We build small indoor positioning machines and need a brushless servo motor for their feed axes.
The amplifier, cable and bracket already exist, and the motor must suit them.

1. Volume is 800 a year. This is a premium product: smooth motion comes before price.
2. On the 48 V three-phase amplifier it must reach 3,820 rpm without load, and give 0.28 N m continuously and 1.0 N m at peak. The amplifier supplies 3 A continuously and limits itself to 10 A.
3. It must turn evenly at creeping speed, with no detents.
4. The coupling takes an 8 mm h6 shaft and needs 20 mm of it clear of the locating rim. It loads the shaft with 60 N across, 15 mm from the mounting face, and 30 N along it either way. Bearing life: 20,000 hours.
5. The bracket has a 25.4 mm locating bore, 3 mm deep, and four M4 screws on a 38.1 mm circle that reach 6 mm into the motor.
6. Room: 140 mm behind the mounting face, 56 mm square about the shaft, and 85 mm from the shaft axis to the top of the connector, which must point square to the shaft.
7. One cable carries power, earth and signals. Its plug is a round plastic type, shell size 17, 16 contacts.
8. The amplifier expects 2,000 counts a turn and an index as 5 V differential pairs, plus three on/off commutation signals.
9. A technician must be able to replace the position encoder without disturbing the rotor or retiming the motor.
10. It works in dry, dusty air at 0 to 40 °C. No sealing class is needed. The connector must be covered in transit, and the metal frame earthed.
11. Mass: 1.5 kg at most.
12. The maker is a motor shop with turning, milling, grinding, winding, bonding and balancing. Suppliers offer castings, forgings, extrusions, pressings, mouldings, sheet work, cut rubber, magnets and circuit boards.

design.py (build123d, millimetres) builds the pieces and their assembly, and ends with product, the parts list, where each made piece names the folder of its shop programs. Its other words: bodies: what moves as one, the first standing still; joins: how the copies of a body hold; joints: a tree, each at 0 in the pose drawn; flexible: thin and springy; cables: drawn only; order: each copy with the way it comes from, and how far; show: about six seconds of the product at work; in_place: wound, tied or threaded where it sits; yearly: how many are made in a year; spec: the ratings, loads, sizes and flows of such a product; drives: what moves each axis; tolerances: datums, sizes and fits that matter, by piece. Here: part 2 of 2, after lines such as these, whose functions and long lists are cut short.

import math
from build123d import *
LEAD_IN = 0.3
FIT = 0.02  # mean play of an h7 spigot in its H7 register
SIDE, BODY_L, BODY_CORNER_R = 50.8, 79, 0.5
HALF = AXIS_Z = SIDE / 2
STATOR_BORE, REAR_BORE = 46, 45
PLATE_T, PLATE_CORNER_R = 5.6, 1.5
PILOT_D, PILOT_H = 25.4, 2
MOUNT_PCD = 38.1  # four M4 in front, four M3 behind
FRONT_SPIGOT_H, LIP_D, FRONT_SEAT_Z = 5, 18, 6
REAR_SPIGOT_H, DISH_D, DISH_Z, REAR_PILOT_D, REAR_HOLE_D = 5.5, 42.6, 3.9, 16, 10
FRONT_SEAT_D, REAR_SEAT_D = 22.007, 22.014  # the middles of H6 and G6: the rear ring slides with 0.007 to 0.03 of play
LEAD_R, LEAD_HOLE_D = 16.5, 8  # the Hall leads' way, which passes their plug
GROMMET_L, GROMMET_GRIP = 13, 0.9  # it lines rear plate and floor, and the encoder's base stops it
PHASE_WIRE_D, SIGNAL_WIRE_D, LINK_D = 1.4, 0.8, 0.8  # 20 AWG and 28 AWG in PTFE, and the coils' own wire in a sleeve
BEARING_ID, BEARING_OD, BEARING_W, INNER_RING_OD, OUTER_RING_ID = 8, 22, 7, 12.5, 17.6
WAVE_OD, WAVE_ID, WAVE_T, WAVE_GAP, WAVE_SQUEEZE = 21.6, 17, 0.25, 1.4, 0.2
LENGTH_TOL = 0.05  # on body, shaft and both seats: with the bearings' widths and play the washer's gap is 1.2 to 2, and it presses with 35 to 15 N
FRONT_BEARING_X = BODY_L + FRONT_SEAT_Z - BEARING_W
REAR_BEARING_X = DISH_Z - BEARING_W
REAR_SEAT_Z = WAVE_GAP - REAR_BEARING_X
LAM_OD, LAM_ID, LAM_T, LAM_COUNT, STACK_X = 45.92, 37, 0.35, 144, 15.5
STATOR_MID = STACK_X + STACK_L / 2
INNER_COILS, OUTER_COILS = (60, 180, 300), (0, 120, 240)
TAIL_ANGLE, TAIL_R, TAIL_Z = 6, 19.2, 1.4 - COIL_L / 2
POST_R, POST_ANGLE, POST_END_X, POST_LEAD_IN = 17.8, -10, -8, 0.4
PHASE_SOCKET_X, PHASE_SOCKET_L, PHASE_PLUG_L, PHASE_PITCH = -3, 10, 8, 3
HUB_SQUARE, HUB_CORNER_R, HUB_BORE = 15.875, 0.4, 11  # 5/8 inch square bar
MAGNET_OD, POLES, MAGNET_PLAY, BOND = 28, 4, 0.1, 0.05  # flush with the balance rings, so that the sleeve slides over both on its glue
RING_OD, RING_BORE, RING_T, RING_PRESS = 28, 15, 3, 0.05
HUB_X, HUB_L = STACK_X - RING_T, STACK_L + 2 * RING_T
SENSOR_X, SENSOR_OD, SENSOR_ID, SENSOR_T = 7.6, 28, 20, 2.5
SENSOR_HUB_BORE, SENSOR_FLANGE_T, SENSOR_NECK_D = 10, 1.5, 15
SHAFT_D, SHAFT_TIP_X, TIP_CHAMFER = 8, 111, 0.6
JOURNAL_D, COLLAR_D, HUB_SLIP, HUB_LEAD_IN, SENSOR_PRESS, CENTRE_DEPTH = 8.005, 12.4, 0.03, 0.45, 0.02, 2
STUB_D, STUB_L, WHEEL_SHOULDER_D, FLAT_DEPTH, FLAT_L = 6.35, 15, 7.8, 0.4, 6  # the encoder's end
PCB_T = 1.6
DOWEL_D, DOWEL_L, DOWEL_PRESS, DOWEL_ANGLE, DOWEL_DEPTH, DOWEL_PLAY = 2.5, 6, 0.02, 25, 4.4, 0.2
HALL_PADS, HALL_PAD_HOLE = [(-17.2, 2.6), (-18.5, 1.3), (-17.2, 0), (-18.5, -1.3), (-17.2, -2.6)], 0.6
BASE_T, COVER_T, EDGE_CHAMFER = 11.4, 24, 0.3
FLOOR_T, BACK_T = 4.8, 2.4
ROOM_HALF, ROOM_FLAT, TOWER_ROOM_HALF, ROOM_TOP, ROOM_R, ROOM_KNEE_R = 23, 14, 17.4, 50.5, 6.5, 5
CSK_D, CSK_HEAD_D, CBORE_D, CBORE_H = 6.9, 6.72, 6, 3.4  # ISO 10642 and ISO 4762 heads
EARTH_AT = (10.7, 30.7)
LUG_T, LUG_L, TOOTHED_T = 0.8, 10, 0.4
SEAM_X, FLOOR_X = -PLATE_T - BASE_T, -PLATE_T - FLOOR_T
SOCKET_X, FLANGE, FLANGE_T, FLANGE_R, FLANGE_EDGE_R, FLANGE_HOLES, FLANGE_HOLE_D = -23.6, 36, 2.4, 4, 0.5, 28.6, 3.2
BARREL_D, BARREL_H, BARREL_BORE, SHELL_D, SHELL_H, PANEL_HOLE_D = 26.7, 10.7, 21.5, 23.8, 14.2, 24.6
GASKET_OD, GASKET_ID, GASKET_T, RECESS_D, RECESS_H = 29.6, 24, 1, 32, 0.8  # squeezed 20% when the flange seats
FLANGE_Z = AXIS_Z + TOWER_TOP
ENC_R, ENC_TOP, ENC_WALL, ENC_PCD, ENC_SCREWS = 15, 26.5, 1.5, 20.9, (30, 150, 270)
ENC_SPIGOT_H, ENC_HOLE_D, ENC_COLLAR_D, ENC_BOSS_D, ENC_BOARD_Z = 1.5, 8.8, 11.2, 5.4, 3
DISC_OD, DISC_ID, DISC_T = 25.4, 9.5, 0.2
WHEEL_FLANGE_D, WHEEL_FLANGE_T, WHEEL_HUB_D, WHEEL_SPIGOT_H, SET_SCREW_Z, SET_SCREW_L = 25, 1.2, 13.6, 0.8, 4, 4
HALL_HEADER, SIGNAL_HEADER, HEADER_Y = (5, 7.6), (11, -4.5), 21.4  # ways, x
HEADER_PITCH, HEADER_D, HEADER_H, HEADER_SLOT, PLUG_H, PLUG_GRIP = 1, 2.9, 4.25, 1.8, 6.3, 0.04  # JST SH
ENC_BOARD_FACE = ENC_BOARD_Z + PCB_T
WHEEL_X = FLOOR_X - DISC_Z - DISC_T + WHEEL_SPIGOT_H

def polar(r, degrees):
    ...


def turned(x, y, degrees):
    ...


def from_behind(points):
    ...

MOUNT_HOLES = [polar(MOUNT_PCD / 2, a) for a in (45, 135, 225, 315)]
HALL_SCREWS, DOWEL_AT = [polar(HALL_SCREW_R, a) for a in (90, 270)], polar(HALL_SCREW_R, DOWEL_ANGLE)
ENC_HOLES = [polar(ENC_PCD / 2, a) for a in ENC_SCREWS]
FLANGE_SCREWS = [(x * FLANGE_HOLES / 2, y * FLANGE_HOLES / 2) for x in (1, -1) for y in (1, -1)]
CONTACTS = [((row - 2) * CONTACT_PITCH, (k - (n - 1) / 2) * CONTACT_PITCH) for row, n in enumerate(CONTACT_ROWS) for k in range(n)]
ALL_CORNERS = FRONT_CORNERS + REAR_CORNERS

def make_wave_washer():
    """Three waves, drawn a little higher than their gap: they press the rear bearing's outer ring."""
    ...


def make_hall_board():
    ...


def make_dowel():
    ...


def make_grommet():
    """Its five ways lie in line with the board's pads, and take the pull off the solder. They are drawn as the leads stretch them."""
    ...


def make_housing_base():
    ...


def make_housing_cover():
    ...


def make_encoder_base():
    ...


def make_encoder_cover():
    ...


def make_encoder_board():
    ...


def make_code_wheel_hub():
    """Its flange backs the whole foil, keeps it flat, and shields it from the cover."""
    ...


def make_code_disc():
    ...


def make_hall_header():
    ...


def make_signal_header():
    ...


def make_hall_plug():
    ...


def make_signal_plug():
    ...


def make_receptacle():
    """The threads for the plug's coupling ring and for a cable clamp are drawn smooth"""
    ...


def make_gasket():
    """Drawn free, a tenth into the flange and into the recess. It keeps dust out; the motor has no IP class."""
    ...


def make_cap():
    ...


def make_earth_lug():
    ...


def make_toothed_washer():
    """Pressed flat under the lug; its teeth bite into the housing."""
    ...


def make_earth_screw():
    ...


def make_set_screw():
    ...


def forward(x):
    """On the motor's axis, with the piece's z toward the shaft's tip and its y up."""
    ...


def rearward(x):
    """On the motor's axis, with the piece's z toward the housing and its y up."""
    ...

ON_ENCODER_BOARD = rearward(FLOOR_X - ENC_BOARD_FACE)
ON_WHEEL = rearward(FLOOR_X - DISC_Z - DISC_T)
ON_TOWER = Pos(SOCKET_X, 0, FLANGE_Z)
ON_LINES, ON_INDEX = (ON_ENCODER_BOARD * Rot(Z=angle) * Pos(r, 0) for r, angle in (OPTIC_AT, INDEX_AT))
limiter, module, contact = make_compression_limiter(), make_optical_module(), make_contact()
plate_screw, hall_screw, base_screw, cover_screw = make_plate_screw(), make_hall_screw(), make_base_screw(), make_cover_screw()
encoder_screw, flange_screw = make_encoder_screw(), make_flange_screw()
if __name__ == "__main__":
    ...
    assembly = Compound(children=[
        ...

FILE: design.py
        forward(-REAR_SEAT_Z - WAVE_SQUEEZE / 2) * make_wave_washer(),  # Wave washer-1
        rearward(FLOOR_X + GROMMET_L) * Pos(LEAD_R, 0) * make_grommet(),  # Grommet-1
        forward(DISH_Z - DOWEL_DEPTH) * Pos(*DOWEL_AT) * make_dowel(),  # Dowel-1
        forward(DISH_Z) * make_hall_board(),  # Hall board-1
        *[forward(DISH_Z + PCB_T) * Pos(*at) * hall_screw for at in HALL_SCREWS],  # Hall screw, thread lock
        rearward(-PLATE_T) * make_housing_base(),  # Housing base-1
        *[rearward(FLOOR_X + (CSK_D - CSK_HEAD_D) / 2) * Pos(*at) * base_screw for at in MOUNT_HOLES],  # Base screw, nylon patch
        rearward(FLOOR_X) * make_encoder_base(),  # Encoder base-1
        *[rearward(FLOOR_X) * Pos(*at) * limiter for at in ENC_HOLES],  # Compression limiter
        rearward(FLOOR_X - ENC_BOARD_Z) * make_encoder_board(),  # Encoder board-1
        ON_LINES * module,  # Optical module-1
        ON_INDEX * module,  # Index module-1
        ON_ENCODER_BOARD * Pos(HALL_HEADER[1], HEADER_Y) * make_hall_header(),  # Hall header-1
        ON_ENCODER_BOARD * Pos(SIGNAL_HEADER[1], HEADER_Y) * make_signal_header(),  # Signal header-1
        ON_ENCODER_BOARD * Pos(HALL_HEADER[1], HEADER_Y) * make_hall_plug(),  # Hall plug-1
        ON_ENCODER_BOARD * Pos(SIGNAL_HEADER[1], HEADER_Y) * make_signal_plug(),  # Signal plug-1
        *[ON_ENCODER_BOARD * Pos(*at) * encoder_screw for at in ENC_HOLES],  # Encoder screw, nylon patch
        ON_WHEEL * make_code_wheel_hub(),  # Code wheel hub-1
        ON_WHEEL * Pos(0, 0, -DISC_T) * make_code_disc(),  # Code disc-1
        ON_WHEEL * Pos(0, STUB_D / 2 - FLAT_DEPTH + SET_SCREW_L, SET_SCREW_Z) * Rot(X=-90) * make_set_screw(),  # Set screw, nylon patch-1
        rearward(FLOOR_X - ENC_WALL) * make_encoder_cover(),  # Encoder cover-1
        rearward(FLOOR_X) * Pos(*EARTH_AT) * make_toothed_washer(),  # Toothed washer-1
        rearward(FLOOR_X - TOOTHED_T) * Pos(*EARTH_AT) * Rot(Z=180) * make_earth_lug(),  # Earth lug-1
        rearward(FLOOR_X - TOOTHED_T - LUG_T) * Pos(*EARTH_AT) * make_earth_screw(),  # Earth screw-1
        rearward(SEAM_X) * make_housing_cover(),  # Housing cover-1
        *[rearward(SEAM_X - COVER_T + CBORE_H) * Pos(*at) * cover_screw for at in ALL_CORNERS],  # Cover screw, thread lock
        ON_TOWER * Pos(0, 0, -(GASKET_T + RECESS_H) / 2) * make_gasket(),  # Gasket-1
        ON_TOWER * make_receptacle(),  # Receptacle-1
        *[ON_TOWER * Pos(*at) * contact for at in CONTACTS],  # Contact
        *[ON_TOWER * Pos(*at, FLANGE_T) * flange_screw for at in FLANGE_SCREWS],  # Flange screw, thread lock
        ON_TOWER * Pos(0, 0, FLANGE_T) * make_cap(),  # Cap-1
    ])


# ---- Wiring ----

# The receptacle with its leads, two plugs and earth lug is a harness of its own; each lead has slack to pull its plug.
EARTH_CONTACT, PHASE_CONTACTS, SIGNAL_CONTACTS = 15, (5, 9, 13), (12, 8, 4, 1, 11, 7, 3, 0, 10, 6, 2)
FRONT, REAR, UP, DOWN, AWAY, NEAR = [1, 0, 0], [-1, 0, 0], [0, 0, 1], [0, 0, -1], [0, 1, 0], [0, -1, 0]
PHASE_COLOURS = {-1: "orange", 0: "brown", 1: "red"}  # by their way in the socket
TAIL_X = STATOR_MID + TAIL_Z
LINK_R, PHASE_LANE_R, PHASE_LANE_X, BEND_R, BEHIND_ENCODER_X = 21.2, 19.6, 12, 5.5, -33


def wire(d, colour, *points):
    return {"d": d, "finish": f"{colour} plastic", "through": [["frame", list(at), list(way)] for at, way in points]}


def around(x, r, angle, sense=1, outward=0):
    """A point of a wire that runs round the axis."""
    (y, z), (ty, tz) = polar(r, angle), polar(sense, angle + 90 - sense * outward)
    return (x, y, AXIS_Z + z), (0, ty, tz)


def tail(coil, start):
    """x, radius and angle of a tail's tip, on the coil that lies at this angle."""
    return TAIL_X, TAIL_R, coil - TAIL_ANGLE if start else coil + TAIL_ANGLE


def coil_link(a, b, lane_x):
    """A sleeved link from one tail to another, laced round the end turns and potted with them."""
    turn = (b[2] - a[2]) % 360
    count = round(turn / 45)
    lane = [around(lane_x, LINK_R, a[2] + (k + 0.5) * turn / count) for k in range(count)]
    return wire(LINK_D, "yellow", around(*a, outward=20), *lane, around(*b, outward=-20))


def in_post(x, way, r=POST_R):
    """A point in line with one way of the phase socket: -1, 0 or 1."""
    y, z = turned(r, way * PHASE_PITCH, POST_ANGLE)
    return x, y, AXIS_Z + z


def at_contact(k):
    return (SOCKET_X + CONTACTS[k][0], CONTACTS[k][1], FLANGE_Z - SHELL_H), UP


def at_plug(header_at, way):
    ways, x = header_at
    return FLOOR_X - ENC_BOARD_FACE - PLUG_H, -x - (way - (ways - 1) / 2) * HEADER_PITCH, AXIS_Z + HEADER_Y


def stator_lead(way):
    """Potted: from a phase's first coil through the post to the socket."""
    x, r, angle = tail(INNER_COILS[0] * way, True)
    lane = [around(PHASE_LANE_X, PHASE_LANE_R, POST_ANGLE + way * math.degrees((PHASE_PITCH + BEND_R) / PHASE_LANE_R), -way), (in_post(PHASE_LANE_X - BEND_R, way, TAIL_R), REAR)]
    start = [around(x, r, angle, -way), *lane] if way else [(around(x, r, angle)[0], REAR)]
    return wire(PHASE_WIRE_D, PHASE_COLOURS[way], *start, (in_post(PHASE_SOCKET_X, way), REAR))


def phase_lead(way):
    """From the plug up behind the encoder's cover to its contact."""
    x, y, z = start = in_post(PHASE_SOCKET_X - PHASE_SOCKET_L - PHASE_PLUG_L, way)
    r = BEND_R + (2 - way) * (PHASE_WIRE_D + 0.3)
    return wire(PHASE_WIRE_D, PHASE_COLOURS[way], (start, REAR), ((x - r, y, z + r), UP), ((x - r, ROOM_FLAT, AXIS_Z + HALF), UP), at_contact(PHASE_CONTACTS[way + 1]))


def hall_lead(k, colour):
    """From its pad through the grommet, and over the encoder's cover into the plug."""
    y, z = HALL_PADS[k][0], AXIS_Z + HALL_PADS[k][1]
    end = at_plug(HALL_HEADER, k)
    over = (BEHIND_ENCODER_X + 1 - 0.4 * k, (y + end[1]) / 2, AXIS_Z + 12), (0, 0.4, 1)
    return wire(SIGNAL_WIRE_D, colour, *[((x, y, z), REAR) for x in (DISH_Z, FLOOR_X - 14)], over, (end, FRONT))


def signal_lead(way, colour):
    """From the plug in a bow to its contact."""
    _, y, z = start = at_plug(SIGNAL_HEADER, way)
    bow = [((BEHIND_ENCODER_X + BEND_R, y, z), REAR), ((BEHIND_ENCODER_X, y, z + BEND_R), UP)]
    return wire(SIGNAL_WIRE_D, colour, (start, REAR), *bow, at_contact(SIGNAL_CONTACTS[way]))


def earth_lead():
    """From the lug once round the tower's room, and up to its contact."""
    x, z, r, reach = FLOOR_X - TOOTHED_T - 1.5, AXIS_Z + EARTH_AT[1], 5, 10.5
    turn = [((x, reach, z), AWAY), ((x - r, reach + r, z), REAR), ((x - 2 * r, reach, z), NEAR), ((x - 2 * r, -reach, z), NEAR),
            ((x - 2 * r + 1, -reach - r, z + r), (0.4, 0, 1)), ((x - r, -reach, z + 2 * r - 1), (0.4, 1, 0))]
    return wire(PHASE_WIRE_D, "green", ((x, LUG_L - EARTH_AT[0], z), AWAY), *turn, at_contact(EARTH_CONTACT))


def copies(name, count):
    return [f"{name}-{k + 1}" for k in range(count)]


LAMINATIONS, MAGNETS = copies("Stator lamination", LAM_COUNT), copies("Rotor magnet", POLES)
COILS = copies("Outer stator coil", 3) + copies("Inner stator coil", 3)
ON_BOARD = ["Optical module-1", "Index module-1", "Hall header-1", "Signal header-1"]
BLACK_ANODISE, GREY_ANODISE = "#241c20 anodised aluminium", "#38393e anodised aluminium"
RECEPTACLE = "circular plastic connector, square flange receptacle, shell size 17, 16 pin contacts, 13 A 250 V"
BEARING = "ball bearing 608-2RS C3, 8 x 22 x 7"  # C3, since the inner rings are pressed on a stainless shaft that runs warm
MAGNET_WIRE = "enamelled copper magnet wire 0.475 mm, class H, self-bonding, 43 turns"

product = {
    "name": "Slotless brushless servo motor with encoder",
    "yearly": 800,
    "pieces": {
        "Body": {"folder": "body", "material": "aluminium 6063-T6", "finish": BLACK_ANODISE},
        "Front plate": {"folder": "front_plate", "material": "aluminium 6061-T6", "finish": GREY_ANODISE},
        "Rear plate": {"folder": "rear_plate", "material": "aluminium 6061-T6", "finish": GREY_ANODISE},
        "Stator lamination": {"folder": "lamination", "material": "electrical steel M270-35A", "finish": "steel"},
        "Liner": {"folder": "liner", "material": "PET", "finish": "#c8801e plastic", "flexible": True},
        "Shaft": {"folder": "shaft", "material": "stainless steel 303", "finish": "stainless steel"},
        "Rotor hub": {"folder": "rotor_hub", "material": "free-cutting steel 11SMnPb30", "finish": "dark grey phosphated steel"},
        "Rotor sleeve": {"folder": "rotor_sleeve", "material": "stainless steel 304", "finish": "stainless steel"},
        "Balance ring": {"folder": "balance_ring", "material": "brass C360", "finish": "brass"},
        "Sensor hub": {"folder": "sensor_hub", "material": "free-cutting steel 11SMnPb30", "finish": "dark grey phosphated steel"},
        "Hall board": {"folder": "hall_board", "material": "FR4", "finish": "green plastic"},
        "Housing base": {"folder": "housing_base", "material": "aluminium 6061-T6", "finish": BLACK_ANODISE},
        "Housing cover": {"folder": "housing_cover", "material": "aluminium 6061-T6", "finish": BLACK_ANODISE},
        "Encoder base": {"folder": "encoder_base", "material": "PC", "finish": "black plastic"},
        "Encoder board": {"folder": "encoder_board", "material": "FR4", "finish": "green plastic"},
        "Code wheel hub": {"folder": "code_wheel_hub", "material": "aluminium 6061-T6", "finish": "aluminium"},
        "Encoder cover": {"folder": "encoder_cover", "material": "PC", "finish": "black plastic"},
        "Gasket": {"folder": "gasket", "material": "rubber NBR", "finish": "black rubber"},
        "Outer stator coil": {"bought": MAGNET_WIRE, "material": "copper", "finish": "copper", "grams": 10},
        "Inner stator coil": {"bought": MAGNET_WIRE, "material": "copper", "finish": "copper", "grams": 9.6},
        "Stator potting": {"bought": "epoxy potting resin, class H", "material": "epoxy", "finish": "clear", "grams": 27},
        "Phase socket": {"bought": "keyed power socket, 3 ways at 3 mm, solder cups, 10 A 250 V, 175 C", "material": "PPS-GF40", "finish": "black plastic", "grams": 1.2},
        "Phase plug": {"bought": "keyed power plug, 3 ways at 3 mm, friction lock, 10 A 250 V, 175 C", "material": "PPS-GF40", "finish": "black plastic", "grams": 1.2},
        "Rotor magnet": {"bought": "samarium cobalt loaf magnet Sm2Co17, R14, 6 +-0.05 high, 50.2 long, mitred, unmagnetised", "material": "samarium cobalt", "finish": "#77797d steel", "grams": 38},
        "Sensor magnet": {"bought": "isotropic ring magnet 28 x 20 x 2.5, unmagnetised, for four poles on its face", "material": "ferrite", "finish": "dark grey plastic", "grams": 4},
        "Bearing inner ring": {"bought": BEARING, "material": "bearing steel 100Cr6", "finish": "steel"},
        "Bearing outer ring": {"bought": BEARING, "material": "bearing steel 100Cr6", "finish": "steel"},
        "Bore circlip": {"bought": "circlip DIN 472 22x1", "material": "spring steel", "finish": "blackened steel", "flexible": True},
        "Shaft circlip": {"bought": "circlip DIN 471 8x0.8", "material": "spring steel", "finish": "blackened steel", "flexible": True},
        "Shim": {"bought": "shim ring 8 x 12 x 0.3", "material": "spring steel", "finish": "steel"},
        "Bore shim": {"bought": "shim ring 18 x 22 x 0.2", "material": "spring steel", "finish": "steel"},
        "Wave washer": {"bought": "bearing preload wave washer 21.6 x 17 x 0.25, free height 2.6, 30 N at 1.4 mm", "material": "spring steel", "finish": "blackened steel", "flexible": True},
        "Grommet": {"bought": "wire seal for an 8 mm hole, 13 long, five ways of 0.6 for leads of 0.8", "material": "silicone", "finish": "black rubber"},
        "Dowel": {"bought": "ISO2338 2.5x6"},
        "Compression limiter": {"bought": "knurled compression limiter for M2, 3.6 x 2.4 x 3", "material": "brass C360", "finish": "brass"},
        "Optical module": {"bought": "reflective optical encoder module, two channels A and B, 180 lines an inch, 5 V 20 mA", "material": "epoxy", "finish": "#5a1616 plastic", "grams": 0.1},
        "Index module": {"bought": "reflective optical encoder module, one channel, 5 V 20 mA", "material": "epoxy", "finish": "#5a1616 plastic", "grams": 0.1},
        "Code disc": {"bought": "reflective code disc 25.4 mm, 500 lines and index", "material": "stainless steel 304", "finish": "chrome", "grams": 0.7},
        "Hall header": {"bought": "JST SH header BM05B-SRSS-TB", "material": "PA6", "finish": "#eee8d8 plastic", "grams": 0.1},
        "Signal header": {"bought": "JST SH header BM11B-SRSS-TB", "material": "PA6", "finish": "#eee8d8 plastic", "grams": 0.2},
        "Hall plug": {"bought": "JST SH plug SHR-05V-S", "material": "PA6", "finish": "white plastic", "grams": 0.1},
        "Signal plug": {"bought": "JST SH plug SHR-11V-S", "material": "PA6", "finish": "white plastic", "grams": 0.2},
        "Earth lug": {"bought": "crimp ring terminal M3, 20 AWG", "material": "copper", "finish": "zinc steel", "grams": 0.5},
        "Toothed washer": {"bought": "serrated lock washer DIN 6798 A 3.2", "material": "spring steel", "finish": "zinc steel"},
        "Receptacle": {"bought": RECEPTACLE, "material": "PA6-GF30", "finish": "#1c1c1e plastic", "grams": 11},
        "Contact": {"bought": RECEPTACLE, "material": "brass C260", "finish": "brass", "grams": 0.4},
        "Cap": {"bought": "soft vinyl push-on cap, bore 26.1", "material": "TPE", "finish": "#191614 plastic", "grams": 3},
        "Plate screw, thread lock": {"bought": "ISO7045 M3x10"},
        "Hall screw, thread lock": {"bought": "ISO7045 M2.5x6"},
        "Base screw, nylon patch": {"bought": "ISO10642 M3x10"},
        "Encoder screw, nylon patch": {"bought": "ISO7045 M2x8"},
        "Set screw, nylon patch": {"bought": "ISO4026 M3x4"},
        "Earth screw": {"bought": "ISO7045 M3x5"},
        "Cover screw, thread lock": {"bought": "ISO4762 M3x25"},
        "Flange screw, thread lock": {"bought": "ISO7045 M2.5x8"},
    },
    "bodies": {
        "frame": ["Body-1"],
        "rotor": ["Shaft-1", "Rotor hub-1", *MAGNETS, *copies("Balance ring", 2), "Rotor sleeve-1", "Sensor hub-1", "Sensor magnet-1", *copies("Bearing inner ring", 2),
                  "Shim-1", "Shaft circlip-1", "Code wheel hub-1", "Code disc-1", "Set screw, nylon patch-1"],
    },
    "joins": [
        # The laminations are also bonded to each other, and the potting bonds the liner to all of them
        *[[lamination, "Body-1", "glue"] for lamination in LAMINATIONS],  # cured hot, so that the body shrinks onto the stack
        ["Liner-1", "Stator potting-1", "glue"],
        ["Liner-1", LAMINATIONS[0], "glue"],
        *[[part, "Stator potting-1", "glue"] for part in (*COILS, "Phase socket-1")],
        ["Rotor hub-1", "Shaft-1", "press"],  # over the knurl, up to the collar
        *[[magnet, part, "glue"] for magnet in MAGNETS for part in ("Rotor hub-1", "Rotor sleeve-1")],
        *[[ring, "Rotor hub-1", "press"] for ring in copies("Balance ring", 2)],
        ["Sensor hub-1", "Shaft-1", "press"],
        ["Sensor magnet-1", "Sensor hub-1", "glue"],
        *[[ring, "Shaft-1", "press"] for ring in copies("Bearing inner ring", 2)],
        ["Bore circlip-1", "Front plate-1", "snap"],
        ["Shaft circlip-1", "Shaft-1", "snap"],
        ["Grommet-1", "Rear plate-1", "press"],
        ["Dowel-1", "Rear plate-1", "press"],
        *[[limiter, "Encoder base-1", "press"] for limiter in copies("Compression limiter", 3)],
        *[[part, "Encoder board-1", "solder"] for part in ON_BOARD],
        ["Phase plug-1", "Phase socket-1", "press"],
        ["Hall plug-1", "Hall header-1", "press"],
        ["Signal plug-1", "Signal header-1", "press"],
        ["Code disc-1", "Code wheel hub-1", "glue"],
        ["Encoder cover-1", "Encoder base-1", "snap"],
        ["Cap-1", "Receptacle-1", "press"],
    ],
    "joints": [{"name": "shaft", "type": "hinge", "on": "frame", "moves": "rotor", "at": [STATOR_MID, 0, AXIS_Z], "axis": FRONT}],
    "drives": [{"joint": "shaft", "by": ["Inner stator coil-1", "Rotor magnet-1"], "rated": 0.28, "peak": 1.0, "speed": 3820 * 6, "brake": False}],
    # Rails, both from the amplifier, which also limits the current and carries the stop circuit:
    #   48 V three-phase, 2.5 A lasting and 9 A peak: contacts 6, 10 and 14, three 20 AWG leads to the 10 A phase plug, and from its socket
    #     to the coils. Each phase is a coil in series with the one opposite; the second coils meet in a star.
    #   5 V, 0.15 A: signal harness to the encoder board (two optical modules, line driver), and on through the Hall leads to the Hall board.
    # Signals to the amplifier: A, B and index as RS-422 pairs and three Hall lines, all in the signal harness.
    # Earth: contact 16 to the lug on the housing's floor, and on through the bare faces between the frame's pieces. There is no brake.
    "cables": [
        *[lead(way) for lead in (stator_lead, phase_lead) for way in PHASE_COLOURS],
        *[coil_link(tail(coil, False), tail((coil + 180) % 360, True), TAIL_X + 1.5 + k) for k, coil in enumerate((0, 60, 300))],
        *[coil_link(tail(coil, False), tail(coil + 60, False), TAIL_X) for coil in (120, 180)],
        *[hall_lead(k, colour) for k, colour in enumerate(("grey", "red", "blue", "black", "white"))],
        *[signal_lead(way, colour) for way, colour in enumerate(("orange", "brown", "purple", "pink", "green", "yellow", "white", "black", "blue", "red", "grey"))],
        earth_lead(),
    ],
    "order": [
        {"group": "stator", "steps": [
            {"put": LAMINATIONS[:1]},
            *[{"put": [lamination], "from": FRONT, "travel": 5} for lamination in LAMINATIONS[1:]],
            {"put": ["Liner-1"], "from": FRONT, "travel": 60},
            *[{"put": [coil], "from": REAR, "travel": 70} for coil in COILS],
            # Links, star and leads are spliced, sleeved and laced first. The mould holds the coils and the socket in their places
            {"put": ["Stator potting-1"], "in_place": "poured"},
            {"put": ["Phase socket-1"], "from": REAR, "travel": 8}]},  # it lies in the mould as the resin is poured
        {"group": "rotor", "steps": [
            {"put": ["Shaft-1"]},
            {"put": ["Rotor hub-1"], "from": REAR, "travel": 100},  # one side of its square in line with the shaft's flat
            {"put": ["Balance ring-1"], "from": FRONT, "travel": 45},
            *[{"put": [magnet], "from": [0, *polar(1, k * 360 / POLES)], "travel": 20} for k, magnet in enumerate(MAGNETS)],
            {"put": ["Balance ring-2"], "from": REAR, "travel": 45},
            {"put": ["Rotor sleeve-1"], "from": REAR, "travel": 100},
            {"put": ["Sensor hub-1"], "from": REAR, "travel": 42},
            {"put": ["Sensor magnet-1"], "from": REAR, "travel": 38},  # then ring and loaves are magnetised in one shot, keyed on the shaft's flat, and balanced
            {"put": ["Bearing inner ring-2", "Bearing outer ring-2"], "from": REAR, "travel": 32}]},
        {"group": "front end", "steps": [
            {"put": ["Front plate-1"]},
            {"put": ["Bearing inner ring-1", "Bearing outer ring-1"], "from": REAR, "travel": 15},
            {"put": ["Bore shim-1"], "from": REAR, "travel": 10},
            {"put": ["Bore circlip-1"], "from": REAR, "travel": 10},
            {"put": ["@rotor"], "from": REAR, "travel": 40},
            {"put": ["Shim-1"], "from": FRONT, "travel": 30},
            {"put": ["Shaft circlip-1"], "from": FRONT, "travel": 30}]},
        {"group": "rear end", "steps": [
            {"put": ["Rear plate-1"]},
            {"put": ["Dowel-1"], "from": FRONT, "travel": 8},
            {"put": ["Grommet-1"], "from": FRONT, "travel": 18},  # it is on the Hall board's leads, and follows their plug into the hole
            {"put": ["Hall board-1"], "from": FRONT, "travel": 10},
            {"put": copies("Hall screw, thread lock", 2), "from": FRONT, "travel": 12},
            {"put": ["Wave washer-1"], "from": FRONT, "travel": 15}]},
        {"group": "encoder base", "steps": [
            {"put": ["Encoder base-1"]},
            {"put": copies("Compression limiter", 3), "from": REAR, "travel": 8}]},
        {"group": "sensor board", "steps": [
            {"put": ["Encoder board-1"]},
            {"put": ON_BOARD, "from": REAR, "travel": 10}]},
        {"group": "code wheel", "steps": [
            {"put": ["Code wheel hub-1"]},
            {"put": ["Code disc-1"], "from": FRONT, "travel": 8}]},
        {"group": "harness", "steps": [
            {"put": ["Receptacle-1", *copies("Contact", len(CONTACTS))]},
            {"put": ["Gasket-1"], "from": DOWN, "travel": 18}]},
        {"put": ["Body-1"]},
        {"put": ["@rear end"], "from": REAR, "travel": 15},
        {"put": ["Plate screw, thread lock-3", "Plate screw, thread lock-4"], "from": REAR, "travel": 15},
        {"put": ["@stator"], "from": FRONT, "travel": 95},  # its post enters the rear plate's window, which times the coils to the Hall board
        {"put": ["@front end"], "from": FRONT, "travel": 110},  # between centres, the rear one through the rear plate, so that the magnets can't pull it to the winding
        {"put": ["Plate screw, thread lock-1", "Plate screw, thread lock-2"], "from": FRONT, "travel": 15},
        {"put": ["Housing base-1"], "from": REAR, "travel": 25},
        {"put": copies("Base screw, nylon patch", 4), "from": REAR, "travel": 25},
        {"put": ["@encoder base"], "from": REAR, "travel": 20},
        {"put": ["@sensor board"], "from": REAR, "travel": 20},
        {"put": copies("Encoder screw, nylon patch", 3), "from": REAR, "travel": 20},
        {"put": ["@code wheel"], "from": REAR, "travel": 15},  # up to the shaft's shoulder
        {"put": ["Set screw, nylon patch-1"], "from": UP, "travel": 8},
        {"put": ["Encoder cover-1"], "from": REAR, "travel": 18},
        {"put": ["@harness"], "from": UP, "travel": 20},  # its leads slip in at the open side of the base's half hole
        {"put": ["Flange screw, thread lock-1", "Flange screw, thread lock-2"], "from": UP, "travel": 22},  # a turn loose until the cover is on
        {"put": ["Toothed washer-1"], "from": REAR, "travel": 15},
        {"put": ["Earth lug-1"], "from": REAR, "travel": 15},
        {"put": ["Earth screw-1"], "from": REAR, "travel": 15},
        {"put": ["Hall plug-1", "Signal plug-1", "Phase plug-1"], "from": REAR, "travel": 12},
        {"put": ["Housing cover-1"], "from": REAR, "travel": 28},
        {"put": copies("Cover screw, thread lock", 4), "from": REAR, "travel": 30},
        {"put": ["Flange screw, thread lock-3", "Flange screw, thread lock-4"], "from": UP, "travel": 22},
        {"put": ["Cap-1"], "from": UP, "travel": 15},
    ],
    "show": [
        {"move": {"shaft": 90}, "seconds": 0.8},
        {"move": {"shaft": 180}, "seconds": 0.8},
        {"move": {"shaft": -180}, "seconds": 1.4},
        {"move": {"shaft": 1440}, "seconds": 3, "steady": True},
    ],
    "tolerances": {
        "Body": {"general": "ISO 2768-mK", "datums": [[HALF - 1, 0, 0], [REAR_BORE / 2, 0, REAR_SPIGOT_H / 2]], "features": [
            {"at": [REAR_BORE / 2, 0, REAR_SPIGOT_H / 2], "size": "H7"},
            {"at": [STATOR_BORE / 2, 0, BODY_L - FRONT_SPIGOT_H / 2], "size": "H7", "position": 0.03},
            {"at": [HALF - 1, 0, BODY_L], "place": LENGTH_TOL}]},
        "Front plate": {"general": "ISO 2768-mK", "datums": [[HALF - 1, 0, 0], [(STATOR_BORE - FIT) / 2, 0, -FRONT_SPIGOT_H / 2]], "features": [
            {"at": [(STATOR_BORE - FIT) / 2, 0, -FRONT_SPIGOT_H / 2], "size": "h7"},
            {"at": [FRONT_SEAT_D / 2, 0, FRONT_SEAT_Z - BEARING_W / 2], "size": "JS6", "position": 0.02, "ra": 0.8},
            {"at": [LIP_D / 2 + 1, 0, FRONT_SEAT_Z], "place": LENGTH_TOL},
            {"at": [PILOT_D / 2, 0, PLATE_T + PILOT_H / 2], "size": "h8", "position": 0.03}]},
        "Rear plate": {"general": "ISO 2768-mK", "datums": [[HALF - 1, 0, 0], [(REAR_BORE - FIT) / 2, 0, -REAR_SPIGOT_H / 2]], "features": [
            {"at": [(REAR_BORE - FIT) / 2, 0, -REAR_SPIGOT_H / 2], "size": "h7"},
            {"at": [REAR_SEAT_D / 2, 0, 0], "size": "JS6", "position": 0.02, "ra": 0.8},
            {"at": [WAVE_ID / 2 + 1, 0, REAR_SEAT_Z], "place": LENGTH_TOL},
            {"at": [HALF - 1, 0, PLATE_T], "place": LENGTH_TOL},
            {"at": [(REAR_PILOT_D - FIT) / 2, 0, PLATE_T + PILOT_H / 2], "size": "h7", "position": 0.03},
            {"at": [*from_behind([DOWEL_AT])[0], DOWEL_DEPTH / 2 - DISH_Z], "size": "H7", "position": 0.1}]},
        "Housing base": {"general": "ISO 2768-mK", "datums": [[0, HALF, 0], [REAR_PILOT_D / 2, 0, FLOOR_T / 2]], "features": [
            {"at": [REAR_PILOT_D / 2, 0, FLOOR_T / 2], "size": "H7"},
            {"at": [0, HALF, FLOOR_T], "place": LENGTH_TOL}]},
        "Stator lamination": {"general": "ISO 2768-fH", "features": [{"at": [LAM_OD / 2, 0, LAM_T / 2], "size": [-0.04, 0.04]}]},
        "Shaft": {"general": "ISO 2768-mK", "datums": [[JOURNAL_D / 2, 0, x + BEARING_W / 2] for x in (FRONT_BEARING_X, REAR_BEARING_X)], "features": [
            {"at": [SHAFT_D / 2, 0, SHAFT_TIP_X - 10], "size": "js6", "ra": 0.4},
            *[{"at": [JOURNAL_D / 2, 0, x + BEARING_W / 2], "size": "js5", "ra": 0.4} for x in (FRONT_BEARING_X, REAR_BEARING_X)],
            {"at": [(SENSOR_HUB_BORE + SENSOR_PRESS) / 2, 0, SENSOR_X], "size": "js5"},
            {"at": [(HUB_BORE - HUB_SLIP) / 2, 0, STATOR_MID], "size": "js7"},
            {"at": [(STUB_D - FIT) / 2, 0, WHEEL_X - 1], "size": "js6"},
            {"at": [JOURNAL_D / 2 + LEAD_IN, 0, DISH_Z], "place": LENGTH_TOL},
            {"at": [(STUB_D + WHEEL_SHOULDER_D) / 4, 0, WHEEL_X], "place": LENGTH_TOL}]},
        "Encoder base": {"features": [{"at": [*at, ENC_WALL], "size": [-0.05, 0.03]} for at in ENC_HOLES]},
        "Code wheel hub": {"general": "ISO 2768-fH", "features": [
            {"at": [STUB_D / 2, 0, WHEEL_FLANGE_T], "size": "H7"},
            {"at": [(DISC_ID - BOND) / 2, 0, -DISC_T], "size": "js7", "position": 0.02}]},
        "Sensor hub": {"general": "ISO 2768-mK", "features": [{"at": [SENSOR_HUB_BORE / 2, 0, SENSOR_T], "size": "H6"}]},
        "Rotor hub": {"general": "ISO 2768-mK", "features": [
            {"at": [HUB_BORE / 2, 0, HUB_L / 2], "size": "H7"},
            *[{"at": [(RING_BORE + RING_PRESS) / 2, 0, z], "size": "js7"} for z in (RING_T / 2, HUB_L - RING_T / 2)]]},
        "Balance ring": {"general": "ISO 2768-mK", "features": [{"at": [RING_BORE / 2, 0, RING_T / 2], "size": "JS7"}]},
    },
    "spec": {
        "size": [152.6, 50.8, 101.3],
        "grams": 1300,
        "volts": 48, "watts": 121, "rpm": 3820,  # what it draws at rated torque, and the speed it must reach without load
        "mates": [["Front plate-1", f"PCD {MOUNT_PCD}"]],
        "loads": [{"joint": "shaft", "newton_metres": 1.0}, {"on": "Shaft-1", "newtons": 60, "way": [0, 0, -1], "at": [100, 0, AXIS_Z]}],
    },
}
